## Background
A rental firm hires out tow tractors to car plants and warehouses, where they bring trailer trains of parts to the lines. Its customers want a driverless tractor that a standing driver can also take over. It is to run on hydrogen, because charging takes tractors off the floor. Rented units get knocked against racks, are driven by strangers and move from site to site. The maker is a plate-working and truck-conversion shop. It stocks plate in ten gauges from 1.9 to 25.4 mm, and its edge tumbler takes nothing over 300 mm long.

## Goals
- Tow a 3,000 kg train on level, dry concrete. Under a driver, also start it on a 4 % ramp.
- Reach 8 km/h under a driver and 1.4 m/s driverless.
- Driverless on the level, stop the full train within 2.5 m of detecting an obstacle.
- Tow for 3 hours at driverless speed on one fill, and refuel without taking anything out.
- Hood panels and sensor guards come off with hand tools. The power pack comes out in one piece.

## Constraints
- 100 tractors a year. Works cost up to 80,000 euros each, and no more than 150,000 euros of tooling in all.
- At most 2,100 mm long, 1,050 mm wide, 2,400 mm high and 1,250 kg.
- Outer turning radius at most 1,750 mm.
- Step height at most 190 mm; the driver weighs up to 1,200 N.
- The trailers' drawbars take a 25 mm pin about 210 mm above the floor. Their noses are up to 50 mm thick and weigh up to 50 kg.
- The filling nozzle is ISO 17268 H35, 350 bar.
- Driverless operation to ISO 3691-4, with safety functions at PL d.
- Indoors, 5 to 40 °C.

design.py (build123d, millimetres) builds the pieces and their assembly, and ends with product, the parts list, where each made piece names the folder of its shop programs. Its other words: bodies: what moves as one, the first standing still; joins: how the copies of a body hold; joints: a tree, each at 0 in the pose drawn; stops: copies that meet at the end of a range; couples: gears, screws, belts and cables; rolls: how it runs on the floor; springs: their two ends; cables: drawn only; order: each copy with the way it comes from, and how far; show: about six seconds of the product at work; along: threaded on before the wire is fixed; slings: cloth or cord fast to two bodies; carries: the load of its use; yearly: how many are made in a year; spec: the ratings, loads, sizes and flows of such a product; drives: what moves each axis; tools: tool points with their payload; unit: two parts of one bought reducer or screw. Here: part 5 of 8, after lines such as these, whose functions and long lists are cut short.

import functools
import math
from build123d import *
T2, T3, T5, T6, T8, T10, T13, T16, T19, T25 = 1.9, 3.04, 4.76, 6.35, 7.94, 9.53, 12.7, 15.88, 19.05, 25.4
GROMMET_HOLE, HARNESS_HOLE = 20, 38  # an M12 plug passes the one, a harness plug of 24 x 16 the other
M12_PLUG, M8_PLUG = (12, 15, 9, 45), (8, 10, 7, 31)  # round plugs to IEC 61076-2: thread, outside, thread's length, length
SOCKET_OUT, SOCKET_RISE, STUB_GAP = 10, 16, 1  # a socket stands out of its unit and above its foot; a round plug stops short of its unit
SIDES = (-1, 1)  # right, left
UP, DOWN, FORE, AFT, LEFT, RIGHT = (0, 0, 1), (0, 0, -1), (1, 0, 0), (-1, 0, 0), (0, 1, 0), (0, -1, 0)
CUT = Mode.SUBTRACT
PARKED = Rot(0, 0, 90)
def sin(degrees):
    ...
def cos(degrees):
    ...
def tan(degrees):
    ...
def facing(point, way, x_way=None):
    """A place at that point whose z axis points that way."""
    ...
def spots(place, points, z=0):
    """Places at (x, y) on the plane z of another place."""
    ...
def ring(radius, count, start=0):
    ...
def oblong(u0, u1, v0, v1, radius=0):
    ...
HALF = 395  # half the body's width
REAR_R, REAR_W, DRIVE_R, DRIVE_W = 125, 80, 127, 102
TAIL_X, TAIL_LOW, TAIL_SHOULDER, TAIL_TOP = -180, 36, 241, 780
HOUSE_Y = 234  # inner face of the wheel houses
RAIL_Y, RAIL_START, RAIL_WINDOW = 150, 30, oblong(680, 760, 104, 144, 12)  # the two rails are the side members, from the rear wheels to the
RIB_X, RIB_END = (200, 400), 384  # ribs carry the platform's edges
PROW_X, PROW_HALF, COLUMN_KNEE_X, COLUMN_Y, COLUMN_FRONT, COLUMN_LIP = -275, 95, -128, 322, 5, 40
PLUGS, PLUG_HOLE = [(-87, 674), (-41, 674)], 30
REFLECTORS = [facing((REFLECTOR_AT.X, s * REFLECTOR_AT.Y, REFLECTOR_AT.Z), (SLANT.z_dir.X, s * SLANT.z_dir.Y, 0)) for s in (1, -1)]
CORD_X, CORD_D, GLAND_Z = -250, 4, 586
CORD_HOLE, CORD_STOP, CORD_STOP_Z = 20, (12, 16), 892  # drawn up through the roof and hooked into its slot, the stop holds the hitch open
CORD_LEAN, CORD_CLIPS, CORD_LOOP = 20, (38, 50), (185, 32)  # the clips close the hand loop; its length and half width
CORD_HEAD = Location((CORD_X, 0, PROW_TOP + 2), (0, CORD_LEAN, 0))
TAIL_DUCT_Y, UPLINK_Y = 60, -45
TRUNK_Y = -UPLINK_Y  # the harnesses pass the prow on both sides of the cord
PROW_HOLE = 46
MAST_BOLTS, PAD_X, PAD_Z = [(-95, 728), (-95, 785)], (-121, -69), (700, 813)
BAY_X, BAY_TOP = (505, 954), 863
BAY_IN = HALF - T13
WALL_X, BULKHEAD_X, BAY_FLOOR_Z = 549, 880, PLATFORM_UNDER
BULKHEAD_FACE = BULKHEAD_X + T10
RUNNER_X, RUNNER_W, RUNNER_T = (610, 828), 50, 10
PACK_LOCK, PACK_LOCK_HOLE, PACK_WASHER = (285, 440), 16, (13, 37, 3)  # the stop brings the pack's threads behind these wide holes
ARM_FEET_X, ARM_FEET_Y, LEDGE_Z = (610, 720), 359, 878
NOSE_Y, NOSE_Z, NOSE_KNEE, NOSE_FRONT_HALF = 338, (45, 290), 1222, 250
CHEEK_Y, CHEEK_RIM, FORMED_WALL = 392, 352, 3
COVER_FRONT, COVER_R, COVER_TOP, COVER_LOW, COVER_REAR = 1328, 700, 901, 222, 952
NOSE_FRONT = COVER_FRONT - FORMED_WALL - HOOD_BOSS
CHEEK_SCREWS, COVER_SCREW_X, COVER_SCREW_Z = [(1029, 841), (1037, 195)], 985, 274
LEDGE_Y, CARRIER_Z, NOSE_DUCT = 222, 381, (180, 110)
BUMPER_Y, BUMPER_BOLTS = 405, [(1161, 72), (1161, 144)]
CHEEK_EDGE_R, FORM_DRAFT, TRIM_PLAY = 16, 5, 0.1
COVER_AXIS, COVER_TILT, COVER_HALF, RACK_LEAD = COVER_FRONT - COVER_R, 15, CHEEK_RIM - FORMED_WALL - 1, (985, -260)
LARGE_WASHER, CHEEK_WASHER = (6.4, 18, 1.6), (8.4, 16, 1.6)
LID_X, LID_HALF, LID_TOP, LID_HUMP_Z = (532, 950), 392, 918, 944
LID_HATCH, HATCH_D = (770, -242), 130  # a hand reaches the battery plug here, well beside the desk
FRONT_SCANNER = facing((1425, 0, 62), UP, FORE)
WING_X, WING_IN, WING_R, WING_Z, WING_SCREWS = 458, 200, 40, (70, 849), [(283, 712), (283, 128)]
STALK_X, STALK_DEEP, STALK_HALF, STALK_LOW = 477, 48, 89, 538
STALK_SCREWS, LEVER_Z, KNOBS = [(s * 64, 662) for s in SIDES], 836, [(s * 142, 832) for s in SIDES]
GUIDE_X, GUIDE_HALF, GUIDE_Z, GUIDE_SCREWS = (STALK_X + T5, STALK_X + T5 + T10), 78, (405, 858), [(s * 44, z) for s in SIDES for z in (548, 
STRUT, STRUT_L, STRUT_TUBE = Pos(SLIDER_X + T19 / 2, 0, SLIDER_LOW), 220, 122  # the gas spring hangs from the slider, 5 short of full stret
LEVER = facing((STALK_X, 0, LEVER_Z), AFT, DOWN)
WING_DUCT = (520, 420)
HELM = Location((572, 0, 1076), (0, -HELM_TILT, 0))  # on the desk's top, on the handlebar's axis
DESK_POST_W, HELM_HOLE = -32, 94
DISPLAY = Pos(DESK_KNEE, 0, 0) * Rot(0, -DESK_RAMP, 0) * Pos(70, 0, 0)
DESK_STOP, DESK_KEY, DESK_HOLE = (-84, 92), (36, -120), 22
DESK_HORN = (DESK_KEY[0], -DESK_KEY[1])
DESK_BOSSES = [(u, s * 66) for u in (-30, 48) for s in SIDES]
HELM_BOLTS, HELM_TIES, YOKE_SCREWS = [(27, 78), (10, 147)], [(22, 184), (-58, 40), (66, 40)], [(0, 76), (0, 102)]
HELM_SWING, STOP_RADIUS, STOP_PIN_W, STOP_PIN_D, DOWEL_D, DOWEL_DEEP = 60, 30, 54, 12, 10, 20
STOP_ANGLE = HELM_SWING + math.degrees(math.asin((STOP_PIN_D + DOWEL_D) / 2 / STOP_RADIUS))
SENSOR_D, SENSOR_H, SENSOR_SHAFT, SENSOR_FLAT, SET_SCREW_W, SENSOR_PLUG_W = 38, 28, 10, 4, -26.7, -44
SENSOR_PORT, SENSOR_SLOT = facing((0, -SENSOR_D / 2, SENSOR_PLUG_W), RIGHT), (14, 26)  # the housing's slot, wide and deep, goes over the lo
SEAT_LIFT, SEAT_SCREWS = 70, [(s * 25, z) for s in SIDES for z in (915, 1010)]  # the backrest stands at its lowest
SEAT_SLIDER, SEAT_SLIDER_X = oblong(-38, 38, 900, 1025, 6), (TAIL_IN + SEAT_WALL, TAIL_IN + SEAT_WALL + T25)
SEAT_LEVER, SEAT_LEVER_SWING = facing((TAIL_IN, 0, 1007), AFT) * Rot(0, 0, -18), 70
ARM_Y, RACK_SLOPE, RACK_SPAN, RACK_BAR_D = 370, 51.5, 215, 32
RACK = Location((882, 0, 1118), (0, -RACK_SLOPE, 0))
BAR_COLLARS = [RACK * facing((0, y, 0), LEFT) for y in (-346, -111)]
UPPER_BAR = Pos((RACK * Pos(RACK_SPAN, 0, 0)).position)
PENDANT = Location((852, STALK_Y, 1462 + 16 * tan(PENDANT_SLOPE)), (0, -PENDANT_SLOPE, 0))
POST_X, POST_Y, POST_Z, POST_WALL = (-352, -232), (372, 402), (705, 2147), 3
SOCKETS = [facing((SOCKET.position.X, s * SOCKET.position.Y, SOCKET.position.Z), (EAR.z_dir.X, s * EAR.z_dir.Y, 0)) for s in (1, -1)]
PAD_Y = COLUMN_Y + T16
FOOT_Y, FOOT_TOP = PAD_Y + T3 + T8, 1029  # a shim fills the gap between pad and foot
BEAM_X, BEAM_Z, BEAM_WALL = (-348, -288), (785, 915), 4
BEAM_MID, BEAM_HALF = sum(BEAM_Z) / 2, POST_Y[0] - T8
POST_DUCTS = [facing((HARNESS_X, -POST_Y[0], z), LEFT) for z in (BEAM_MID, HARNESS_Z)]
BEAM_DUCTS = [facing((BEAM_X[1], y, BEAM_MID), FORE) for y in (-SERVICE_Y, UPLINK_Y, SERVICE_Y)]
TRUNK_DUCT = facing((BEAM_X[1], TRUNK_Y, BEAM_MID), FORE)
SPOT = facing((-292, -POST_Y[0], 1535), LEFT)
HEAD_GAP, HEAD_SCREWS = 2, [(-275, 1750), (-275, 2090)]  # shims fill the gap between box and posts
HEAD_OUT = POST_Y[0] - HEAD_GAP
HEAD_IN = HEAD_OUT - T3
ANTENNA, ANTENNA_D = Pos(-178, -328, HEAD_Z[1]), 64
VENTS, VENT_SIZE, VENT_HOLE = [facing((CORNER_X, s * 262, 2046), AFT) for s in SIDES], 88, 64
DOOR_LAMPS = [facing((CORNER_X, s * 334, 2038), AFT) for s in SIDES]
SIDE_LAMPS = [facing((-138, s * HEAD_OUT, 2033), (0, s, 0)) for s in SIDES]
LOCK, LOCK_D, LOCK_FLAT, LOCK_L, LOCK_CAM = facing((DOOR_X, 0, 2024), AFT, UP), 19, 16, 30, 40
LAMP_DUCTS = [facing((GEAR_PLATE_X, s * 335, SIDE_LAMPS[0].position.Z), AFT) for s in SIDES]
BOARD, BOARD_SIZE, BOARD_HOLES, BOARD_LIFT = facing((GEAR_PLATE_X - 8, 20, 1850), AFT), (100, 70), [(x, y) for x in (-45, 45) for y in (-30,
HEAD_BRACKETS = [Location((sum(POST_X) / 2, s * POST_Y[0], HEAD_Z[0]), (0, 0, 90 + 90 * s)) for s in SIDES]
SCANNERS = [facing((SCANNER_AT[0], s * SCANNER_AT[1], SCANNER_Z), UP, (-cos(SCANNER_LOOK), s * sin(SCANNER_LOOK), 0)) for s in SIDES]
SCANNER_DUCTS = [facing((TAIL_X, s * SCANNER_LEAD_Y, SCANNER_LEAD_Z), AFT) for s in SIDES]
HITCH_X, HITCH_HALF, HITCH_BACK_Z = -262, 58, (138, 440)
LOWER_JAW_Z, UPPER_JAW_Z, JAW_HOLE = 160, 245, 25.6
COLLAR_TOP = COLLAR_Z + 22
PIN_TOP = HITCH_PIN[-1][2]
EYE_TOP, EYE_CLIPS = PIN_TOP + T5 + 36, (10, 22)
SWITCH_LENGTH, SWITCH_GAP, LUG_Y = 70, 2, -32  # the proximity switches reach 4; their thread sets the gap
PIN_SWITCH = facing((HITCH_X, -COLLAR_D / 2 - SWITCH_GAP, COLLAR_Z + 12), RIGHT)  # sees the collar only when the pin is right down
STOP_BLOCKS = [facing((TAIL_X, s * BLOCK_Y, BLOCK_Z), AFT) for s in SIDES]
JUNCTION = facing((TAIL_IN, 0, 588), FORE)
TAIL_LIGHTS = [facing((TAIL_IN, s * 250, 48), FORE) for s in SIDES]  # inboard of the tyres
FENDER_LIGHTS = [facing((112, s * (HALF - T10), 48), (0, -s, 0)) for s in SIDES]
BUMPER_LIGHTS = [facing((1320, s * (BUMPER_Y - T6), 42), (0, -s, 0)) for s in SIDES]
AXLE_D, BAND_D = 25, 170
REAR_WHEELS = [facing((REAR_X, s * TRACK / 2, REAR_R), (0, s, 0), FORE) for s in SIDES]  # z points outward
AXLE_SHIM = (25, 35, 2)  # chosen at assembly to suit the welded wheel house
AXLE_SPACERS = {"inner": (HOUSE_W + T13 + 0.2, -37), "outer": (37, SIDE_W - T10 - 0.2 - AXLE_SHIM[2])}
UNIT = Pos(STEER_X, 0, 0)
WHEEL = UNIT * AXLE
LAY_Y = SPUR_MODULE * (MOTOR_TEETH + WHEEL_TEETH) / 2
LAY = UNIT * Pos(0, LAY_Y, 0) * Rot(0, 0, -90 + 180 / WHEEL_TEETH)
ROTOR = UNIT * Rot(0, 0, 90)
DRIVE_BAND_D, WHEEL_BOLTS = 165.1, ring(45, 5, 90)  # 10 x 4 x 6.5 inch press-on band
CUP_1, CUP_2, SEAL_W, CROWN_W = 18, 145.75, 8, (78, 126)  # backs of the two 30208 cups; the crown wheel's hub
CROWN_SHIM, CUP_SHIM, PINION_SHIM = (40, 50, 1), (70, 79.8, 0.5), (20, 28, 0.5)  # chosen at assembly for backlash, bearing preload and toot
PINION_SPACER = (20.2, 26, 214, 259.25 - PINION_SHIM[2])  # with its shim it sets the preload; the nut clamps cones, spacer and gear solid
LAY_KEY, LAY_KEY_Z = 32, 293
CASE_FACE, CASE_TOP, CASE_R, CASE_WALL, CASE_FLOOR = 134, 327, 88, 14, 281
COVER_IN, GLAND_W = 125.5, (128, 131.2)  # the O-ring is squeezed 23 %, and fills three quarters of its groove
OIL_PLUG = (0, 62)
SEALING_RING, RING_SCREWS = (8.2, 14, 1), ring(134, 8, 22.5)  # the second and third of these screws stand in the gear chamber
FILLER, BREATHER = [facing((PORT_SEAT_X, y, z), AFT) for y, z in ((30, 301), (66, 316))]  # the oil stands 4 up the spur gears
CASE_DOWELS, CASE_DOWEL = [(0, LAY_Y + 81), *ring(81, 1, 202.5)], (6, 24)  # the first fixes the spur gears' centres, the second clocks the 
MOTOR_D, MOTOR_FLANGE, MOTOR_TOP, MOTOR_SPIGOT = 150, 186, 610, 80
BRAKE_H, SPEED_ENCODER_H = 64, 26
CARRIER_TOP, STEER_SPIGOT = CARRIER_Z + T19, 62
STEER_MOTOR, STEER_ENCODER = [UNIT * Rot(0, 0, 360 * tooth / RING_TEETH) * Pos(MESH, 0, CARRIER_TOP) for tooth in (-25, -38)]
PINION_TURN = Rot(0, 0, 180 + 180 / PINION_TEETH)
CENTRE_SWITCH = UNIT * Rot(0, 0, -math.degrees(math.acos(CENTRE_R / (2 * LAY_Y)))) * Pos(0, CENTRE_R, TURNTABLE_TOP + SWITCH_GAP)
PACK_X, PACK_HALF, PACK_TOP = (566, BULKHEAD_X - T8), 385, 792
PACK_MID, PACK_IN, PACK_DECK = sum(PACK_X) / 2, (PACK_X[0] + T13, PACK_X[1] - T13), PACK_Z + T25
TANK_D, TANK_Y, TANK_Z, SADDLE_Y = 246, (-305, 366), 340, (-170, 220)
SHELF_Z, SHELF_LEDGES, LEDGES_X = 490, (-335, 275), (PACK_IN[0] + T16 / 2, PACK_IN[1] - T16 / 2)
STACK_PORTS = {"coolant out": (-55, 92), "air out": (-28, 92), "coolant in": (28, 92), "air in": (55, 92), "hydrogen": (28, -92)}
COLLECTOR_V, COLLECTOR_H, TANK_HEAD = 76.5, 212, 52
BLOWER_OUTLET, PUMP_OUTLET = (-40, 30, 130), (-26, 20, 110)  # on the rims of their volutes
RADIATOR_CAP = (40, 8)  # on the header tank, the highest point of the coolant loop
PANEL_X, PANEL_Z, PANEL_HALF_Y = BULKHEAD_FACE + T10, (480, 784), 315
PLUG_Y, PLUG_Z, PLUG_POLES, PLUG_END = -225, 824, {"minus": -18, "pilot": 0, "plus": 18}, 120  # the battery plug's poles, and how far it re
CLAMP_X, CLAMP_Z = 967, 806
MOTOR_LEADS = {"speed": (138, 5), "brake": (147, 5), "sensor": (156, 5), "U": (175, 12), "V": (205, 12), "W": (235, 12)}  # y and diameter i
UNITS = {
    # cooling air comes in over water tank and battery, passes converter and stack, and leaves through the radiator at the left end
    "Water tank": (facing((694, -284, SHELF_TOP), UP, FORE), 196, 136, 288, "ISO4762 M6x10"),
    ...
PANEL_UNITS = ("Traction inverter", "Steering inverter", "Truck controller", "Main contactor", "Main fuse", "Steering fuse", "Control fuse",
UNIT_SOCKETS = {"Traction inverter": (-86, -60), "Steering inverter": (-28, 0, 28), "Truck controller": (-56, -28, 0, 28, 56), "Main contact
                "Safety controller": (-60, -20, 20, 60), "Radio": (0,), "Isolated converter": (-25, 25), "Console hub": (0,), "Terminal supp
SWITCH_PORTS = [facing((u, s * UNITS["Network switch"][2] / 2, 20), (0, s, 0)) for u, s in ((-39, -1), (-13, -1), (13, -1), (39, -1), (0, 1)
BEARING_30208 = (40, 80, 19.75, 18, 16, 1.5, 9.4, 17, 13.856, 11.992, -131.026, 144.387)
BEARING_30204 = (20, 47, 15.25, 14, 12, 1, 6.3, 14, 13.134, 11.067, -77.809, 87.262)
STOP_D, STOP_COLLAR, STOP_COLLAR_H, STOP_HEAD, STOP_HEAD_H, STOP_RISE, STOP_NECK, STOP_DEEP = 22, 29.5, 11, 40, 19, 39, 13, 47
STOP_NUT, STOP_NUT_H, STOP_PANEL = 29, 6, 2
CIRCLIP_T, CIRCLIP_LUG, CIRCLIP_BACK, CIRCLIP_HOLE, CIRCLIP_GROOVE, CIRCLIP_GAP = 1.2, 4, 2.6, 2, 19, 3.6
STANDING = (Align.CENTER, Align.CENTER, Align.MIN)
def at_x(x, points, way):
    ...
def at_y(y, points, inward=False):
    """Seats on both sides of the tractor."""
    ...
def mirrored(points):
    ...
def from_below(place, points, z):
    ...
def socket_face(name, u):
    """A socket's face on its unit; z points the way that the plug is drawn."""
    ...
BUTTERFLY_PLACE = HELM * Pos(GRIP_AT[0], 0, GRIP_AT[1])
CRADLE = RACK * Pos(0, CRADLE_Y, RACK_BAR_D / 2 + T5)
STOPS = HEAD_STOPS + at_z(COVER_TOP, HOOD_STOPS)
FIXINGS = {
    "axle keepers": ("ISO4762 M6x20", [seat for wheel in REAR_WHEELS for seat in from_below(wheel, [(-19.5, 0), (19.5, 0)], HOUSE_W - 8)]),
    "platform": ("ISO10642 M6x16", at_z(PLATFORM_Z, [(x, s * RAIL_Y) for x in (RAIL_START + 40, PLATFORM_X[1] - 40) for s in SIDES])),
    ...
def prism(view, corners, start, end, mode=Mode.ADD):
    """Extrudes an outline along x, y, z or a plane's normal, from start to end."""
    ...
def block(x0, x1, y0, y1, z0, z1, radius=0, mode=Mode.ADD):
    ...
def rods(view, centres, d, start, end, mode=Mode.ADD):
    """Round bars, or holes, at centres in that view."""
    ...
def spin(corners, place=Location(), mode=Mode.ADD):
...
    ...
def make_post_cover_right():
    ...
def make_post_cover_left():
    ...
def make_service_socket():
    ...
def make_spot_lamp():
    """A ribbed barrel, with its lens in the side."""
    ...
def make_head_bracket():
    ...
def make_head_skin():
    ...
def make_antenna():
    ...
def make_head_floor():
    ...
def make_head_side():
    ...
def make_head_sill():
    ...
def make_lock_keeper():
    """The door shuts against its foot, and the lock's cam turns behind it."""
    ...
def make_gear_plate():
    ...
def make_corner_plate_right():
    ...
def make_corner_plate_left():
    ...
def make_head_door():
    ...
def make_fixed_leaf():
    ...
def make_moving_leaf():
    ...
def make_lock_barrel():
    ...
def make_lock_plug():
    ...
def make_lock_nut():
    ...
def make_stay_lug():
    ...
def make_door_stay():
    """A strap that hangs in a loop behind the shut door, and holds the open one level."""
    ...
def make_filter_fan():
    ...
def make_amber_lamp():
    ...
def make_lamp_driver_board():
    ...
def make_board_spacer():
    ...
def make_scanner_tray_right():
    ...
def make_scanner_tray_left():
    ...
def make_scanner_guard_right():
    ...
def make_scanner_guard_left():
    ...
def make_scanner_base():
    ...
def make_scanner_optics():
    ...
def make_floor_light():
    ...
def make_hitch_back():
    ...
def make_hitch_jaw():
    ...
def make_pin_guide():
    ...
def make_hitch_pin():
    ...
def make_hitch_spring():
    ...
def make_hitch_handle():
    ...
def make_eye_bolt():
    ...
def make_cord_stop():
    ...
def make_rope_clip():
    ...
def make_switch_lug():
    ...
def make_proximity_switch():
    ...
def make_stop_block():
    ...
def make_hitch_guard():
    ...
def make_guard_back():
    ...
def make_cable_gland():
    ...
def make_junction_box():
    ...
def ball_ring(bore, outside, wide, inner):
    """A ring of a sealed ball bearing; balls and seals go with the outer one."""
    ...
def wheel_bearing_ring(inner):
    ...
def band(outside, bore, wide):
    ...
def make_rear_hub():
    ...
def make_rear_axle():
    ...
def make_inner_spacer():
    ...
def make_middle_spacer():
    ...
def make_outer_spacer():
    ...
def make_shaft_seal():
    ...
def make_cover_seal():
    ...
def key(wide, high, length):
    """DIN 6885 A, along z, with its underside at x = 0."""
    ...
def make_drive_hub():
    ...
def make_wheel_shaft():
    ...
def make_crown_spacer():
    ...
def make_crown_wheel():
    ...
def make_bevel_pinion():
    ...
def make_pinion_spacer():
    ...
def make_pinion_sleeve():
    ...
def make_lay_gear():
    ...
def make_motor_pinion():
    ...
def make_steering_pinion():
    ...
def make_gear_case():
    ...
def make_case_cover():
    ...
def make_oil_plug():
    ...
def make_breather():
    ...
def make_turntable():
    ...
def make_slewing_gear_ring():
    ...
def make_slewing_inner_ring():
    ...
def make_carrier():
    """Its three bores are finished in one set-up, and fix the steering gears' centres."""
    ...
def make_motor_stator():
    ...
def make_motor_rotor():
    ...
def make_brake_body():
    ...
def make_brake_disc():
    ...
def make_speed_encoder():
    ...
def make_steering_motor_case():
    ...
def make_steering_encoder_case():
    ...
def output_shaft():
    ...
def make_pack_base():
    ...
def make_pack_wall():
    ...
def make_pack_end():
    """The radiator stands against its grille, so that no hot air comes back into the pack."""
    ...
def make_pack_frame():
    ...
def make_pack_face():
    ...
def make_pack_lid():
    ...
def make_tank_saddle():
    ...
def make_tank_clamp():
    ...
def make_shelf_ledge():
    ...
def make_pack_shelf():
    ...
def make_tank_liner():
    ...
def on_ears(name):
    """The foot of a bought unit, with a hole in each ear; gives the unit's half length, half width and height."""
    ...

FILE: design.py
def cased(name, fins=0, studs=()):
    """An electronic unit: cooling fins, power studs on its top, and keyed sockets on its lower edge."""
    with BuildPart() as part:
        x, y, high = on_ears(name)
        block(-x, x, -y, y, 0, high, 5)
        if fins:
            with Locations(*[(2 * (x - 12) * (k / (fins - 1) - 0.5), -y / 2, high) for k in range(fins)]):
                Box(6, y, 16, mode=CUT)
        if studs:
            rods("z", studs, 10, high, high + 12)
        for u in UNIT_SOCKETS.get(name, ()):
            harness_socket(socket_face(name, u))
    return part.part


def make_network_switch():
    with BuildPart() as part:
        add(cased("Network switch"))
        stubs(SWITCH_PORTS, M12_PLUG)
    return part.part


def make_battery_socket():
    """The truck's half of the connector, on the bulkhead."""
    with BuildPart() as part:
        x, y, high = on_ears("Battery socket")
        block(-x, x, -y, y, 0, high, 5)
        block(5.8 - x, x - 5.8, 5.8 - y, y - 5.8, high - 35.2, high, 3, CUT)
    return part.part


def make_battery_plug():
    """The pack's half, with its grip."""
    _, length, wide, high, _ = UNITS["Battery socket"]
    x, y = length / 2, wide / 2
    with BuildPart() as part:
        block(6 - x, x - 6, 6 - y, y - 6, high - 35, high, 3)
        block(2 - x, x - 2, 2 - y, y - 2, high, PLUG_END, 4)
        prism("z", oblong(-x + 4, x - 4, 0, y + 26, 8), 92, 106)
        prism("z", oblong(-x + 12, x - 12, y - 2, y + 18, 4), 92, 106, CUT)
    return part.part


def make_pack_converter():
    with BuildPart() as part:
        x, y, high = on_ears("Pack converter")
        block(-x, x, -y, y, 0, high, 5)
        with Locations(*[(0, y, 20 + 12 * k) for k in range(6)], *[(0, y, 124 + 12 * k) for k in range(6)]):
            Box(2 * x, 16, 6, mode=CUT)  # cooling fins
        rods("y", [(u, COLLECTOR_H) for u in (-16.5, 50)], 14, y, y + 8)  # studs for the stack's leads
    return part.part


def make_safety_module():
    with BuildPart() as part:
        x, y, high = on_ears("Safety module")
        block(-x, x, -y, y, 0, high, 5)
        block(6 - x, x - 6, -y - 10, y + 10, 8, 24)  # terminal strips
    return part.part


def make_horn():
    with BuildPart() as part:
        r, _, high = on_ears("Horn")
        spin([(0, 0), (r, 0), (r, high, 4), (r - 8, high), (6, high - 16), (0, high - 16)])
    return part.part


def make_cable_clamp():
    with BuildPart() as part:
        x, y, high = on_ears("Cable clamp")
        block(-x, x, -y, y, 0, high, 3)
        prism("y", oblong(12 - x, x - 12, 12, high - 40, 6), -y, y, CUT)
        for at, d in MOTOR_LEADS.values():
            rods("y", [(at - UNITS["Cable clamp"][0].position.Y, CLAMP_X - BULKHEAD_FACE)], d, -y, y, CUT)
    return part.part


def make_fuel_cell_stack():
    with BuildPart() as part:
        x, y, high = on_ears("Fuel cell stack")
        block(8 - x, x - 8, 50 - y, y - 50, 0, high - 8)
        with Locations(*[(0, 8 * k + 60 - y, high - 8) for k in range(18)]):
            Box(2 * x, 1.5, 4, mode=CUT)  # cell plates
        for s in SIDES:
            block(-x, x, *sorted((s * (y - 50), s * (y - 25))), 0, high, 3)  # end plate
            block(-14, 14, s * COLLECTOR_V - 1.5, s * COLLECTOR_V + 1.5, high - 9, COLLECTOR_H + 10)  # current collector
        rods("y", [(s * (x - 16), z) for s in SIDES for z in (18, high / 2, high - 18)], 18, 12 - y, y - 12)  # tie rods with their disc springs
        rods("z", STACK_PORTS.values(), 16, high, high + 12)
    return part.part


def volute_outlet(end, d, level):
    """A duct leaves the volute's rim at that level, and turns up into a hose nozzle."""
    u, v, top = end
    rods("x", [(v, level)], d - 2, u, 0)
    rods("z", [(u, v)], d, level - d / 2, top)


def make_air_blower():
    with BuildPart() as part:
        x, y, high = on_ears("Air blower")
        spin([(0, 0), (32, 0), (32, 70), (y, 70, 10), (y, 112, 10), (14, 112), (14, 122), (36, 122, 3), (36, high, 3), (0, high)])  # motor, volute, filter
        rods("z", ring(36, 18), 6, 128, high - 6, CUT)  # the air comes in between the filter's pleats
        volute_outlet(BLOWER_OUTLET, 18, 91)
    return part.part


def make_coolant_pump():
    with BuildPart() as part:
        x, y, high = on_ears("Coolant pump")
        spin([(0, 0), (y - 6, 0), (y - 6, 62), (y, 62, 4), (y, 90, 8), (9, 90), (9, high), (0, high)])  # motor, volute, axial inlet
        volute_outlet(PUMP_OUTLET, 14, 75)
    return part.part


def make_radiator():
    with BuildPart() as part:
        x, y, high = on_ears("Radiator")
        block(-x, x, -y, y, 0, high, 4)
        with Locations(*[(0, -y, 30 + 10 * k) for k in range(24)]):
            Box(2 * x - 20, 12, 4, mode=CUT)
        spin([(26, 0), (76, 0), (76, 14), (26, 14)], facing((0, y, high - 95), RIGHT), CUT)  # fan
        rods("z", [(0, 0)], RADIATOR_CAP[0], high, high + RADIATOR_CAP[1])
    return part.part


def make_water_tank():
    """The wet exhaust passes through its head and leaves its water behind."""
    with BuildPart() as part:
        x, y, high = on_ears("Water tank")
        block(-x, x, -y, y, 0, high - TANK_HEAD, 12)
        block(-40, 84, -25, 25, 0, high, 10)
    return part.part


def make_controller_panel():
    with BuildPart() as part:
        prism("x", oblong(-PANEL_HALF_Y, PANEL_HALF_Y, *PANEL_Z, 8), BULKHEAD_FACE, PANEL_X)
        clear("controller panel")
        tap(*PANEL_UNITS, through=2)
    return part.part


# ---------------------------------------------------------------- catalogue units


def taper_cup(size):
    """The outer ring of a taper roller bearing, with its back on z = 0."""
    _, outside, _, _, wide, corner, _, _, angle, _, apex, _ = size
    with BuildPart() as part:
        Cylinder(outside / 2, wide, align=STANDING)
        fillet(part.edges().filter_by(GeomType.CIRCLE).sort_by(Axis.Z)[0], corner)
        Cone(0.04 - apex * tan(angle), 0.04 + (wide - apex) * tan(angle), wide, align=STANDING, mode=CUT)
    return part.part


def taper_cone(size):
    """Its inner ring, with rollers and cage."""
    bore, outside, back, wide, _, corner, roller, rollers, angle, lean, apex, reach = size
    half, long, low, high = angle - lean, 0.68 * wide, back - 0.87 * wide, back - 0.19 * wide
    r_low, r_high = [(z - apex) * tan(lean - half) + 0.05 for z in (low, high)]
    cage, flare = (bore + outside) / 4 + 0.2 * roller, 0.41 * wide * tan(lean)
    with BuildPart() as part:
        with Locations((0, 0, (low + high) / 2)):
            Cone(cage - flare, cage + flare, 0.82 * wide)
            Cone(cage - flare - 0.12 * roller, cage + flare - 0.12 * roller, 0.82 * wide, mode=CUT)
        with Locations(*[Rot(0, 0, 360 * k / rollers) * Pos(0, 0, apex) * Rot(0, lean, 0) * Pos(0, 0, reach) for k in range(rollers)]):
            Cone((reach - long / 2) * tan(half), (reach + long / 2) * tan(half), long)
        spin([(bore / 2, back - wide), (r_low + 0.12 * roller, back - wide), (r_low + 0.12 * roller, low), (r_low, low), (r_high, high), (r_high + 0.35 * roller, high), (r_high + 0.35 * roller, back), (bore / 2, back, corner)])
    return part.part


def make_stop_body():
    with BuildPart() as part:
        spin([(0, -STOP_NECK), (STOP_D / 2, -STOP_NECK), (STOP_D / 2, 0), (STOP_COLLAR / 2, 0), (STOP_COLLAR / 2, STOP_COLLAR_H, 1.2), (0, STOP_COLLAR_H)])
        rods("z", [(0, 0)], 0.82 * STOP_D + 0.3, STOP_COLLAR_H - 6, STOP_COLLAR_H, CUT)  # the head's stem slides here
    return part.part


def make_stop_head():
    arrow = 0.19 * STOP_HEAD
    with BuildPart() as part:
        spin([(0, STOP_COLLAR_H - 0.8), (0.41 * STOP_D, STOP_COLLAR_H - 0.8), (0.41 * STOP_D, STOP_RISE - STOP_HEAD_H), (STOP_HEAD / 2, STOP_RISE - STOP_HEAD_H, 1.5), (STOP_HEAD / 2, STOP_RISE, STOP_HEAD_H / 2), (0, STOP_RISE)])
        with BuildSketch(Plane.XY.offset(STOP_RISE)):  # arrows that show the way to turn
            for angle in (0, 120, 240):
                SlotArc(CenterArc((0, 0), arrow, angle, 60), 0.035 * STOP_HEAD)
                with Locations(Location((arrow * cos(angle), arrow * sin(angle), 0), (0, 0, angle + 30))):
                    RegularPolygon(0.07 * STOP_HEAD, 3)
        extrude(amount=-0.7, mode=CUT)
    return part.part

def make_stop_nut():
    with BuildPart() as part:
        spin(oblong(STOP_D / 2, STOP_NUT / 2, -STOP_PANEL - STOP_NUT_H, -STOP_PANEL))
        rods("z", ring(STOP_NUT / 2, 12), 0.1 * STOP_NUT, -STOP_PANEL - STOP_NUT_H, -STOP_PANEL, CUT)
    return part.part


def make_stop_contacts():
    with BuildPart() as part:
        block(-STOP_COLLAR / 2, STOP_COLLAR / 2, -STOP_COLLAR / 2, STOP_COLLAR / 2, -STOP_NECK - 6, -STOP_NECK, 2)
        with Locations(*[(5 * s, 0, -STOP_DEEP) for s in SIDES]):
            Box(9.7, 38, STOP_DEEP - STOP_NECK - 6, align=STANDING)
            with Locations(*[(0, 19 * s, 8) for s in SIDES]):
                Box(4.5, 12, 4.5, mode=CUT)  # the wire goes in at the block's end
            with Locations(*[(0, 14 * s, 0) for s in SIDES]):
                Cylinder(3.25, 6, mode=CUT)
                with Locations((0, 0, 2.2)):
                    Cylinder(2.75, 2.4)  # terminal screw
                with Locations((0, 0, 1)):
                    Box(5.5, 1, 1.6, mode=CUT)
    return part.part


def make_circlip():
    inner, eye = CIRCLIP_GROOVE / 2, (CIRCLIP_GAP + CIRCLIP_LUG) / 2
    with BuildPart() as part:
        with BuildSketch() as flat:
            with Locations((0, 0.2 * CIRCLIP_BACK)):
                Circle(inner + 0.8 * CIRCLIP_BACK)
            with Locations((-eye, -0.6 * inner), (eye, -0.6 * inner)):
                Rectangle(CIRCLIP_LUG, inner + CIRCLIP_LUG, align=(Align.CENTER, Align.MAX))
            Circle(inner + CIRCLIP_LUG, mode=Mode.INTERSECT)
            Circle(inner, mode=CUT)
            Rectangle(CIRCLIP_GAP, inner + 2 * CIRCLIP_LUG, align=(Align.CENTER, Align.MAX), mode=CUT)
            fillet(flat.vertices(), 0.15 * CIRCLIP_BACK)
            with Locations(*[(s * eye, -math.sqrt((inner + CIRCLIP_LUG - CIRCLIP_HOLE) ** 2 - eye**2)) for s in SIDES]):
                Circle(CIRCLIP_HOLE / 2, mode=CUT)
        extrude(amount=CIRCLIP_T)
    return part.part


def all_seats(screw):
    return [seat for kind, seats in FIXINGS.values() if kind == screw for seat in seats]


if __name__ == "__main__":
    wheel_house = make_wheel_house()
    fender = make_fender()
    fender_side = make_fender_side()
    platform_rail = make_platform_rail()
    step_rib = make_step_rib()
    mast_shim = make_mast_shim()
    mast_pad = make_mast_pad()
    bay_side = make_bay_side()
    carrier_ledge = make_carrier_ledge()
    hood_ear = make_hood_ear()
    wing_boss = make_wing_boss()
    console_boss = make_console_boss()
    guide_boss = make_guide_boss()
    hood_boss = make_hood_boss()
    bumper_boss = make_bumper_boss()
    runner = make_runner()
    reflector = make_reflector()
    hole_plug = make_hole_plug()
    cover_band = make_cover_band()
    large_washer = washer(*LARGE_WASHER)
    cheek_washer = washer(*CHEEK_WASHER)
    lid_spacer = make_lid_spacer()
    slide_sleeve = make_slide_sleeve()
    insert = make_insert()
    knob = make_knob()
    helm_bearing_inner = ball_ring(20, 42, 12, True)
    helm_bearing_outer = ball_ring(20, 42, 12, False)
    stop_dowel = make_stop_dowel()
    rack_arm = make_rack_arm()
    arm_foot = make_arm_foot()
    post_cap = make_post_cap()
    beam_grommet = make_grommet(BEAM_WALL)
    mast_washer = washer(17, 30, 3)
    service_socket = make_service_socket()
    head_bracket = make_head_bracket()
    head_side = make_head_side()
    head_shim = slotted_shim(30, 7, HEAD_GAP)
    plate_grommet = make_grommet(T3)
    filter_fan = make_filter_fan()
    amber_lamp = make_amber_lamp()
    stop_body = make_stop_body()
    stop_head = make_stop_head()
    stop_nut = make_stop_nut()
    stop_contacts = make_stop_contacts()
    board_spacer = make_board_spacer()
    scanner_base = make_scanner_base()
    scanner_optics = make_scanner_optics()
    tail_grommet = make_grommet(T13)
    floor_light = make_floor_light()
    hitch_jaw = make_hitch_jaw()
    proximity_switch = make_proximity_switch()
    switch_nut = nut(12, 15, 2.5)
    stop_block = make_stop_block()
    rope_clip = make_rope_clip()
    rear_hub = make_rear_hub()
    rear_tyre = band(2 * REAR_R, BAND_D, REAR_W)
    rear_bearing_inner = wheel_bearing_ring(True)
    rear_bearing_outer = wheel_bearing_ring(False)
    rear_axle = make_rear_axle()
    inner_spacer = make_inner_spacer()
    middle_spacer = make_middle_spacer()
    outer_spacer = make_outer_spacer()
    axle_shim = washer(AXLE_SHIM[0] + 0.1, *AXLE_SHIM[1:])
    pinion_shim = washer(PINION_SHIM[0] + 0.1, *PINION_SHIM[1:])
    case_dowel = pin(*CASE_DOWEL)
    wheel_bearing_cup = taper_cup(BEARING_30208)
    pinion_bearing_cup = taper_cup(BEARING_30204)
    wheel_bearing_cone = taper_cone(BEARING_30208)
    pinion_bearing_cone = taper_cone(BEARING_30204)
    hub_key = key(6, 6, 20)
    pinion_washer = washer(6.4, 24, 2)
    steering_pinion = make_steering_pinion()
    oil_plug = make_oil_plug()
    pack_wall = make_pack_wall()
    tank_saddle = make_tank_saddle()
    shelf_ledge = make_shelf_ledge()
    tank_clamp = make_tank_clamp()
    tank_liner = make_tank_liner()
    coupler_nut = nut(16, 24, 8)
    rivet_nut_m4 = make_rivet_nut(4)
    rivet_nut_m5 = make_rivet_nut(5)
    rivet_nut_m6 = make_rivet_nut(6)
    wing_cap = make_wing_cap()
    backrest_sleeve = make_backrest_sleeve()
    sealing_ring = washer(*SEALING_RING)
    pack_washer = washer(*PACK_WASHER)
    harness_plug = make_harness_plug()
    m12_plug = round_plug(*M12_PLUG)
    assembly = Compound(children=[
        PARKED * make_floor_plate(),  # Floor plate-1
        PARKED * make_tail_plate(),  # Tail plate-1
        PARKED * Pos(0, -HOUSE_Y - T13, 0) * wheel_house,  # Wheel house-1
        PARKED * Pos(0, HOUSE_Y, 0) * wheel_house,  # Wheel house-2
        PARKED * Pos(0, T10 - HALF, 0) * fender,  # Fender-1
        PARKED * Pos(0, HOUSE_Y, 0) * fender,  # Fender-2
        PARKED * Pos(0, -HALF, 0) * fender_side,  # Fender side-1
        PARKED * Pos(0, HALF - T10, 0) * fender_side,  # Fender side-2
        PARKED * make_side_guard_right(),  # Side guard right-1
        PARKED * make_side_guard_left(),  # Side guard left-1
        *[PARKED * Pos(0, s * RAIL_Y, 0) * platform_rail for s in SIDES],  # Platform rail
        *[PARKED * Pos(x, 0, 0) * Rot(0, 0, turn) * step_rib for turn in (180, 0) for x in RIB_X],  # Step rib
        PARKED * make_column_right(),  # Column right-1
        PARKED * make_column_left(),  # Column left-1
        PARKED * make_column_roof(),  # Column roof-1
        PARKED * Pos(0, -PAD_Y, 0) * mast_pad,  # Mast pad-1
        PARKED * Pos(0, COLUMN_Y, 0) * mast_pad,  # Mast pad-2
        PARKED * Pos(0, -PAD_Y - T3, 0) * mast_shim,  # Mast shim-1
        PARKED * Pos(0, PAD_Y, 0) * mast_shim,  # Mast shim-2
        PARKED * make_bay_wall(),  # Bay wall-1
        PARKED * make_bulkhead(),  # Bulkhead-1
        PARKED * make_pack_guide(),  # Pack guide-1
        PARKED * make_pack_stop(),  # Pack stop-1
        PARKED * make_bay_floor(),  # Bay floor-1
        PARKED * Pos(0, -HALF, 0) * bay_side,  # Bay side-1
        PARKED * Pos(0, BAY_IN, 0) * bay_side,  # Bay side-2
        PARKED * make_bay_top(),  # Bay top-1
        PARKED * make_nose_skirt(),  # Nose skirt-1
        *[PARKED * Pos(0, s * LEDGE_Y, 0) * carrier_ledge for s in SIDES],  # Carrier ledge
        *[PARKED * Pos(0, s * (NOSE_Y - T13 / 2), 0) * hood_ear for s in SIDES],  # Hood ear
        *[PARKED * place * wing_boss for place in at_x(WALL_X, mirrored(WING_SCREWS), AFT)],  # Wing boss
        *[PARKED * place * console_boss for place in at_x(WALL_X, KNOBS, AFT)],  # Console boss
        *[PARKED * place * guide_boss for place in at_x(WALL_X, GUIDE_SCREWS, AFT)],  # Guide boss
        *[PARKED * place * hood_boss for place in at_y(NOSE_Y, CHEEK_SCREWS) + at_x(NOSE_FRONT, [(0, COVER_SCREW_Z)], FORE)],  # Hood boss
        *[PARKED * place * bumper_boss for place in at_y(NOSE_Y, BUMPER_BOLTS)],  # Bumper boss
        PARKED * make_platform(),  # Platform-1
        PARKED * make_switch_mat(),  # Switch mat-1
        PARKED * make_mat(),  # Mat-1
        PARKED * make_column_front(),  # Column front-1
        *[PARKED * Pos(x, 0, BAY_FLOOR_Z + T13) * runner for x in RUNNER_X],  # Runner
        *[PARKED * place * reflector for place in REFLECTORS],  # Reflector
        *[PARKED * place * hole_plug for place in at_y(COLUMN_Y, PLUGS)],  # Hole plug
        PARKED * make_antistatic_strap(),  # Antistatic strap-1
        PARKED * make_cheek_right(),  # Cheek right-1
        PARKED * make_cheek_left(),  # Cheek left-1
        PARKED * make_nose_cover(),  # Nose cover-1
        PARKED * Pos(*RACK_LEAD, COVER_TOP) * make_grommet(FORMED_WALL, HARNESS_HOLE),  # Cover grommet-1
        PARKED * Pos(0, -COVER_HALF - TRIM_PLAY - FORMED_WALL, 0) * cover_band,  # Cover band-1
        PARKED * Pos(0, COVER_HALF + TRIM_PLAY, 0) * cover_band,  # Cover band-2
        *[PARKED * seat * Pos(0, 0, -LARGE_WASHER[2]) * large_washer for name in ("cover top", "grips") for seat in FIXINGS[name][1]],  # Large washer
        *[PARKED * seat * Pos(0, 0, -CHEEK_WASHER[2]) * cheek_washer for name in ("cheeks", "cover front") for seat in FIXINGS[name][1]],  # Cheek washer
        PARKED * make_bay_lid(),  # Bay lid-1
        PARKED * Pos(*LID_HATCH, LID_TOP) * make_lid_hatch(),  # Lid hatch-1
        *[PARKED * Pos(x, s * ARM_FEET_Y, BAY_TOP) * lid_spacer for x in ARM_FEET_X for s in SIDES],  # Lid spacer
        PARKED * make_bumper(),  # Bumper-1
        PARKED * make_bumper_top(),  # Bumper top-1
        PARKED * make_bumper_shelf(),  # Bumper shelf-1
        PARKED * facing((WING_DUCT[0], WING_IN, WING_DUCT[1]), RIGHT) * make_grommet(T5, HARNESS_HOLE),  # Wing grommet-1
        PARKED * make_wing_right(),  # Wing right-1
        PARKED * make_wing_left(),  # Wing left-1
        *[PARKED * Pos(0, 0, WING_Z[1] - T3 / 2) * Rot(turn, 0, 0) * wing_cap for turn in (180, 0)],  # Wing cap
        PARKED * make_knee_panel(),  # Knee panel-1
        PARKED * make_column_guide(),  # Column guide-1
        PARKED * make_strut_foot(),  # Strut foot-1
        PARKED * make_slider(),  # Slider-1
        *[PARKED * place * slide_sleeve for place in at_x(GUIDE_X[0], STALK_SCREWS, FORE)],  # Slide sleeve
        PARKED * STRUT * make_strut_tube(),  # Strut tube-1
        PARKED * STRUT * make_strut_rod(),  # Strut rod-1
        PARKED * make_steering_column(),  # Steering column-1
        PARKED * make_steering_column_back(),  # Steering column back-1
        PARKED * HELM * make_head_plate(),  # Head plate-1
        PARKED * HELM * make_desk_tub(),  # Desk tub-1
        PARKED * HELM * make_desk_top(),  # Desk top-1
        *[PARKED * place * insert for place in from_below(HELM, DESK_BOSSES, DESK_POST_W) + [HELM * facing((u, 0, w), LEFT) for u, w in HELM_TIES] + [HELM * facing((u, -T13, w), LEFT) for u, w in HELM_BOLTS]],  # Insert
        PARKED * HELM * DISPLAY * make_display(),  # Display-1
        PARKED * HELM * Pos(*DESK_STOP) * make_desk_stop(),  # Desk stop-1
        PARKED * HELM * Pos(*DESK_KEY) * make_key_switch(),  # Key switch-1
        PARKED * HELM * Pos(*DESK_HORN) * make_horn_button(),  # Horn button-1
        *[PARKED * place * knob for place in at_x(STALK_X + T5 - T3, KNOBS, AFT)],  # Knob
        PARKED * LEVER * make_clamping_lever(),  # Clamping lever-1
        PARKED * HELM * make_helm_housing(),  # Helm housing-1
        PARKED * HELM * make_helm_shaft(),  # Helm shaft-1
        *[PARKED * HELM * Pos(0, 0, w) * helm_bearing_inner for w in (-20, 32)],  # Helm bearing inner
        *[PARKED * HELM * Pos(0, 0, w) * helm_bearing_outer for w in (-20, 32)],  # Helm bearing outer
        PARKED * HELM * Pos(0, 0, -21.25) * make_circlip(),  # Circlip-1
        PARKED * HELM * facing((0, SENSOR_FLAT + 6, SET_SCREW_W), LEFT) * make_set_screw(),  # Set screw-1
        PARKED * HELM * facing((-12, 0, STOP_PIN_W), FORE) * make_stop_pin(),  # Stop pin-1
        *[PARKED * HELM * Pos(STOP_RADIUS * cos(STOP_ANGLE), s * STOP_RADIUS * sin(STOP_ANGLE), 44 - DOWEL_DEEP) * stop_dowel for s in SIDES],  # Stop dowel
        PARKED * HELM * make_steering_sensor_case(),  # Steering sensor case-1
        PARKED * HELM * make_steering_sensor_shaft(),  # Steering sensor shaft-1
        PARKED * HELM * SENSOR_PORT * Pos(0, 0, STUB_GAP) * round_plug(*M8_PLUG),  # Sensor plug-1
        PARKED * HELM * make_handlebar_right(),  # Handlebar right-1
        PARKED * HELM * make_handlebar_left(),  # Handlebar left-1
        PARKED * HELM * make_grip_right(),  # Grip right-1
        PARKED * HELM * make_grip_left(),  # Grip left-1
        PARKED * BUTTERFLY_PLACE * make_butterfly_right(),  # Butterfly right-1
        PARKED * BUTTERFLY_PLACE * make_butterfly_left(),  # Butterfly left-1
        PARKED * HELM * make_yoke(),  # Yoke-1
        PARKED * BUTTERFLY_PLACE * make_grip_bar(),  # Grip bar-1
        PARKED * BUTTERFLY_PLACE * make_link_rod(),  # Link rod-1
        PARKED * BUTTERFLY_PLACE * make_travel_switch_case(),  # Travel switch case-1
        PARKED * BUTTERFLY_PLACE * make_travel_switch_shaft(),  # Travel switch shaft-1
        PARKED * make_backrest_post(),  # Backrest post-1
        PARKED * make_backrest_cap(),  # Backrest cap-1
        PARKED * make_backrest_slider(),  # Backrest slider-1
        *[PARKED * place * backrest_sleeve for place in at_x(SEAT_SLIDER_X[1], SEAT_SCREWS, FORE)],  # Backrest sleeve
        PARKED * SEAT_LEVER * make_backrest_lever(),  # Backrest lever-1
        PARKED * make_backrest_shell(),  # Backrest shell-1
        PARKED * make_backrest_cushion(),  # Backrest cushion-1
        PARKED * Pos(0, -ARM_Y - T8, 0) * rack_arm,  # Rack arm-1
        PARKED * Pos(0, ARM_Y, 0) * rack_arm,  # Rack arm-2
        *[PARKED * Pos(0, s * ARM_FEET_Y, 0) * arm_foot for s in SIDES],  # Arm foot
        PARKED * RACK * make_lower_bar(),  # Lower bar-1
        *[PARKED * place * make_bar_collar() for place in BAR_COLLARS],  # Bar collar
        PARKED * UPPER_BAR * make_upper_bar(),  # Upper bar-1
        PARKED * RACK * make_rack_plate(),  # Rack plate-1
        PARKED * CRADLE * make_cradle(),  # Cradle-1
        PARKED * CRADLE * make_hand_terminal(),  # Hand terminal-1
        PARKED * make_pendant_arm(),  # Pendant arm-1
        PARKED * PENDANT * make_pendant(),  # Pendant-1
        PARKED * make_post_right(),  # Post right-1
        PARKED * make_post_left(),  # Post left-1
        PARKED * Pos(0, -POST_Y[1], POST_Z[1]) * post_cap,  # Post cap-1
        PARKED * Pos(0, POST_Y[0], POST_Z[1]) * post_cap,  # Post cap-2
        PARKED * make_top_rail(),  # Top rail-1
        PARKED * make_mast_foot_right(),  # Mast foot right-1
        PARKED * make_mast_foot_left(),  # Mast foot left-1
        PARKED * make_crossbeam(),  # Crossbeam-1
        *[PARKED * place * beam_grommet for place in BEAM_DUCTS],  # Beam grommet
        PARKED * TRUNK_DUCT * make_grommet(BEAM_WALL, HARNESS_HOLE),  # Trunk grommet-1
        *[PARKED * place * make_grommet(T5, PROW_HOLE) for place in at_x(PROW_X, [(UPLINK_Y, BEAM_MID), (TRUNK_Y, BEAM_MID)], AFT)],  # Prow grommet
        PARKED * POST_DUCTS[1] * make_grommet(POST_WALL, HARNESS_HOLE),  # Post grommet-1
        *[PARKED * place * mast_washer for place in at_y(FOOT_Y, MAST_BOLTS)],  # Mast washer
        PARKED * make_beam_cover(),  # Beam cover-1
        PARKED * make_beam_hatch(),  # Beam hatch-1
        PARKED * make_post_cover_right(),  # Post cover right-1
        PARKED * make_post_cover_left(),  # Post cover left-1
        *[PARKED * place * service_socket for place in SOCKETS],  # Service socket
        PARKED * SPOT * make_spot_lamp(),  # Spot lamp-1
        *[PARKED * place * head_bracket for place in HEAD_BRACKETS],  # Head bracket
        PARKED * make_head_skin(),  # Head skin-1
        PARKED * make_head_floor(),  # Head floor-1
        PARKED * Pos(0, -HEAD_OUT, 0) * head_side,  # Head side-1
        PARKED * Pos(0, HEAD_IN, 0) * head_side,  # Head side-2
        *[PARKED * facing((x, s * HEAD_OUT, z), (0, s, 0), FORE) * head_shim for s in SIDES for x, z in HEAD_SCREWS],  # Head shim
        PARKED * ANTENNA * make_antenna(),  # Antenna-1
        PARKED * make_head_sill(),  # Head sill-1
        PARKED * make_corner_plate_right(),  # Corner plate right-1
        PARKED * make_corner_plate_left(),  # Corner plate left-1
        PARKED * make_lock_keeper(),  # Lock keeper-1
        PARKED * make_gear_plate(),  # Gear plate-1
        *[PARKED * place * plate_grommet for place in LAMP_DUCTS],  # Plate grommet
        PARKED * make_head_door(),  # Head door-1
        PARKED * make_stay_lug(),  # Stay lug-1
        PARKED * make_door_stay(),  # Door stay-1
        PARKED * make_fixed_leaf(),  # Fixed leaf-1
        PARKED * make_moving_leaf(),  # Moving leaf-1
        PARKED * LOCK * make_lock_barrel(),  # Lock barrel-1
        PARKED * LOCK * make_lock_plug(),  # Lock plug-1
        PARKED * LOCK * Pos(0, 0, 2 - T3) * make_lock_nut(),  # Lock nut-1
        *[PARKED * place * filter_fan for place in VENTS],  # Filter fan
        *[PARKED * place * amber_lamp for place in DOOR_LAMPS + SIDE_LAMPS],  # Amber lamp
        *[PARKED * place * stop_body for place in STOPS],  # Stop body
        *[PARKED * place * stop_head for place in STOPS],  # Stop head
        *[PARKED * place * Pos(0, 0, STOP_PANEL - t) * stop_nut for place, t in zip(STOPS, (T3, T3, FORMED_WALL, FORMED_WALL))],  # Stop nut
        *[PARKED * place * stop_contacts for place in STOPS],  # Stop contacts
        PARKED * BOARD * make_lamp_driver_board(),  # Lamp driver board-1
        *[PARKED * place * board_spacer for place in spots(BOARD, BOARD_HOLES, -BOARD_LIFT)],  # Board spacer
        PARKED * make_scanner_tray_right(),  # Scanner tray right-1
        PARKED * make_scanner_tray_left(),  # Scanner tray left-1
        PARKED * make_scanner_guard_right(),  # Scanner guard right-1
        PARKED * make_scanner_guard_left(),  # Scanner guard left-1
        *[PARKED * place * scanner_base for place in [*SCANNERS, FRONT_SCANNER]],  # Scanner base
        *[PARKED * place * scanner_optics for place in [*SCANNERS, FRONT_SCANNER]],  # Scanner optics
        *[PARKED * place * tail_grommet for place in SCANNER_DUCTS],  # Tail grommet
        *[PARKED * place * floor_light for place in TAIL_LIGHTS + FENDER_LIGHTS + BUMPER_LIGHTS],  # Floor light
        PARKED * make_hitch_back(),  # Hitch back-1
        *[PARKED * Pos(0, 0, z) * hitch_jaw for z in (LOWER_JAW_Z, UPPER_JAW_Z)],  # Hitch jaw
        PARKED * make_switch_lug(),  # Switch lug-1
        PARKED * make_pin_guide(),  # Pin guide-1
        PARKED * Pos(HITCH_X, 0, 0) * make_hitch_pin(),  # Hitch pin-1
        PARKED * Pos(HITCH_X, 0, COLLAR_TOP) * make_hitch_spring(),  # Hitch spring-1
        PARKED * Pos(HITCH_X, 0, PIN_TOP) * make_hitch_handle(),  # Hitch handle-1

        PARKED * Pos(HITCH_X, 0, PIN_TOP + T5) * make_eye_bolt(),  # Eye bolt-1
        PARKED * Pos(CORD_X, 0, CORD_STOP_Z) * make_cord_stop(),  # Cord stop-1
        *[PARKED * place * Pos(0, CORD_D / 2, w) * rope_clip for place, clips in ((CORD_HEAD, CORD_CLIPS), (Pos(HITCH_X, 0, EYE_TOP), EYE_CLIPS)) for w in clips],  # Rope clip
        PARKED * PIN_SWITCH * proximity_switch,  # Proximity switch-1
        PARKED * CENTRE_SWITCH * proximity_switch,  # Proximity switch-2
        PARKED * facing((HITCH_X, LUG_Y, PIN_SWITCH.position.Z), RIGHT) * switch_nut,  # Switch nut-1
        PARKED * Pos(CENTRE_SWITCH.position.X, CENTRE_SWITCH.position.Y, CARRIER_TOP) * switch_nut,  # Switch nut-2
        PARKED * ANTENNA * Pos(0, 0, -T2 - 2.5) * switch_nut,  # Switch nut-3
        *[PARKED * place * stop_block for place in STOP_BLOCKS],  # Stop block
        PARKED * make_hitch_guard(),  # Hitch guard-1
        PARKED * make_guard_back(),  # Guard back-1
        PARKED * facing((TAIL_X, 0, GLAND_Z), AFT) * make_cable_gland(),  # Cable gland-1
        PARKED * JUNCTION * make_junction_box(),  # Junction box-1
        *[PARKED * wheel * rear_hub for wheel in REAR_WHEELS],  # Rear hub
        *[PARKED * wheel * rear_tyre for wheel in REAR_WHEELS],  # Rear tyre
        *[PARKED * wheel * Pos(0, 0, w) * rear_bearing_inner for wheel in REAR_WHEELS for w in (-37, 22)],  # Rear bearing inner
        *[PARKED * wheel * Pos(0, 0, w) * rear_bearing_outer for wheel in REAR_WHEELS for w in (-37, 22)],  # Rear bearing outer
        *[PARKED * wheel * rear_axle for wheel in REAR_WHEELS],  # Rear axle
        *[PARKED * wheel * inner_spacer for wheel in REAR_WHEELS],  # Inner spacer
        *[PARKED * wheel * middle_spacer for wheel in REAR_WHEELS],  # Middle spacer
        *[PARKED * wheel * outer_spacer for wheel in REAR_WHEELS],  # Outer spacer
        *[PARKED * wheel * Pos(0, 0, AXLE_SPACERS["outer"][1]) * axle_shim for wheel in REAR_WHEELS],  # Axle shim
        PARKED * WHEEL * make_drive_hub(),  # Drive hub-1
        PARKED * WHEEL * band(2 * DRIVE_R, DRIVE_BAND_D, DRIVE_W),  # Drive tyre-1
        PARKED * WHEEL * make_wheel_shaft(),  # Wheel shaft-1
        PARKED * WHEEL * make_crown_spacer(),  # Crown spacer-1
        PARKED * WHEEL * make_crown_wheel(),  # Crown wheel-1
        PARKED * LAY * make_bevel_pinion(),  # Bevel pinion-1
        PARKED * WHEEL * Pos(0, 0, CUP_1) * wheel_bearing_cup,  # Wheel bearing cup-1
        PARKED * WHEEL * Pos(0, 0, CUP_2) * Rot(180, 0, 0) * wheel_bearing_cup,  # Wheel bearing cup-2
        PARKED * LAY * Pos(0, 0, 215.25) * Rot(180, 0, 0) * pinion_bearing_cup,  # Pinion bearing cup-1
        PARKED * LAY * Pos(0, 0, 258) * pinion_bearing_cup,  # Pinion bearing cup-2
        PARKED * WHEEL * Pos(0, 0, CUP_1) * wheel_bearing_cone,  # Wheel bearing cone-1
        PARKED * WHEEL * Pos(0, 0, CUP_2) * Rot(180, 0, 0) * wheel_bearing_cone,  # Wheel bearing cone-2
        PARKED * LAY * Pos(0, 0, 215.25) * Rot(180, 0, 0) * pinion_bearing_cone,  # Pinion bearing cone-1
        PARKED * LAY * Pos(0, 0, 258) * pinion_bearing_cone,  # Pinion bearing cone-2
        PARKED * WHEEL * Pos(0, 0, SEAL_W) * make_shaft_seal(),  # Shaft seal-1
        PARKED * WHEEL * Pos(0, 0, sum(GLAND_W) / 2) * make_cover_seal(),  # Cover seal-1
        PARKED * WHEEL * Pos(15, 0, sum(CROWN_W) / 2) * key(12, 8, 45),  # Crown key-1
        PARKED * LAY * Pos(6.5, 0, LAY_KEY_Z) * key(6, 6, LAY_KEY),  # Lay key-1
        PARKED * ROTOR * Pos(5, 0, 303) * key(5, 5, 20),  # Motor key-1
        PARKED * ROTOR * Pos(6.5, 0, MOTOR_TOP + 19) * hub_key,  # Hub key-1
        PARKED * STEER_MOTOR * PINION_TURN * Pos(6.5, 0, -39) * hub_key,  # Hub key-2
        PARKED * STEER_ENCODER * PINION_TURN * Pos(6.5, 0, -39) * hub_key,  # Hub key-3
        PARKED * WHEEL * Pos(0, 0, CROWN_W[0] - CROWN_SHIM[2]) * washer(CROWN_SHIM[0] + 0.1, *CROWN_SHIM[1:]),  # Crown shim-1
        PARKED * WHEEL * Pos(0, 0, CUP_2) * washer(*CUP_SHIM),  # Cup shim-1
        *[PARKED * LAY * Pos(0, 0, z) * pinion_shim for z in (200 - PINION_SHIM[2], PINION_SPACER[3])],  # Pinion shim
        PARKED * LAY * make_pinion_spacer(),  # Pinion spacer-1
        PARKED * WHEEL * Pos(0, 0, 144) * washer(13, 48, 5),  # Shaft end washer-1
        PARKED * ROTOR * Pos(0, 0, 288) * pinion_washer,  # Pinion washer-1
        PARKED * STEER_MOTOR * Pos(0, 0, -54) * pinion_washer,  # Pinion washer-2
        PARKED * STEER_ENCODER * Pos(0, 0, -54) * pinion_washer,  # Pinion washer-3
        PARKED * LAY * Pos(0, 0, 312) * nut(16, 24, 8),  # Lay nut-1
        PARKED * UNIT * Pos(0, LAY_Y, 0) * make_pinion_sleeve(),  # Pinion sleeve-1
        PARKED * LAY * make_lay_gear(),  # Lay gear-1
        PARKED * ROTOR * make_motor_pinion(),  # Motor pinion-1
        PARKED * STEER_MOTOR * PINION_TURN * steering_pinion,  # Steering pinion-1
        PARKED * STEER_ENCODER * PINION_TURN * steering_pinion,  # Steering pinion-2
        PARKED * UNIT * make_gear_case(),  # Gear case-1
        *[PARKED * place * case_dowel for place in spots(UNIT, CASE_DOWELS, CASE_TOP - CASE_DOWEL[1] / 2)],  # Case dowel
        PARKED * WHEEL * make_case_cover(),  # Case cover-1
        PARKED * WHEEL * Pos(*OIL_PLUG, 144) * oil_plug,  # Oil plug-1
        PARKED * UNIT * FILLER * oil_plug,  # Oil plug-2
        PARKED * UNIT * BREATHER * make_breather(),  # Breather-1
        PARKED * UNIT * make_turntable(),  # Turntable-1
        *[PARKED * seat * Pos(0, 0, -SEALING_RING[2]) * sealing_ring for name in ("slewing ring in oil", "traction motor") for seat in FIXINGS[name][1]],  # Sealing ring
        PARKED * UNIT * make_slewing_gear_ring(),  # Slewing gear ring-1
        PARKED * UNIT * make_slewing_inner_ring(),  # Slewing inner ring-1
        PARKED * make_carrier(),  # Carrier-1
        PARKED * UNIT * make_motor_stator(),  # Motor stator-1
        PARKED * ROTOR * make_motor_rotor(),  # Motor rotor-1
        PARKED * UNIT * Pos(0, 0, MOTOR_TOP) * make_brake_body(),  # Brake body-1
        PARKED * ROTOR * Pos(0, 0, MOTOR_TOP) * make_brake_disc(),  # Brake disc-1
        PARKED * UNIT * Pos(0, 0, MOTOR_TOP + BRAKE_H) * make_speed_encoder(),  # Speed encoder-1
        PARKED * STEER_MOTOR * make_steering_motor_case(),  # Steering motor case-1
        PARKED * STEER_MOTOR * PINION_TURN * output_shaft(),  # Steering motor shaft-1
        PARKED * STEER_ENCODER * make_steering_encoder_case(),  # Steering encoder case-1
        PARKED * STEER_ENCODER * PINION_TURN * output_shaft(),  # Steering encoder shaft-1
        PARKED * make_pack_base(),  # Pack base-1
        PARKED * Pos(PACK_X[0], 0, 0) * pack_wall,  # Pack wall-1
        PARKED * Pos(PACK_IN[1], 0, 0) * pack_wall,  # Pack wall-2
        PARKED * make_pack_end(),  # Pack end-1
        PARKED * make_pack_frame(),  # Pack frame-1
        *[PARKED * Pos(0, y, 0) * tank_saddle for y in SADDLE_Y],  # Tank saddle
        *[PARKED * Pos(x, y, 0) * shelf_ledge for x in LEDGES_X for y in SHELF_LEDGES],  # Shelf ledge
        *[PARKED * Pos(0, y, 0) * tank_clamp for y in SADDLE_Y],  # Tank clamp
        PARKED * make_pack_shelf(),  # Pack shelf-1
        PARKED * make_pack_face(),  # Pack face-1
        PARKED * make_pack_lid(),  # Pack lid-1
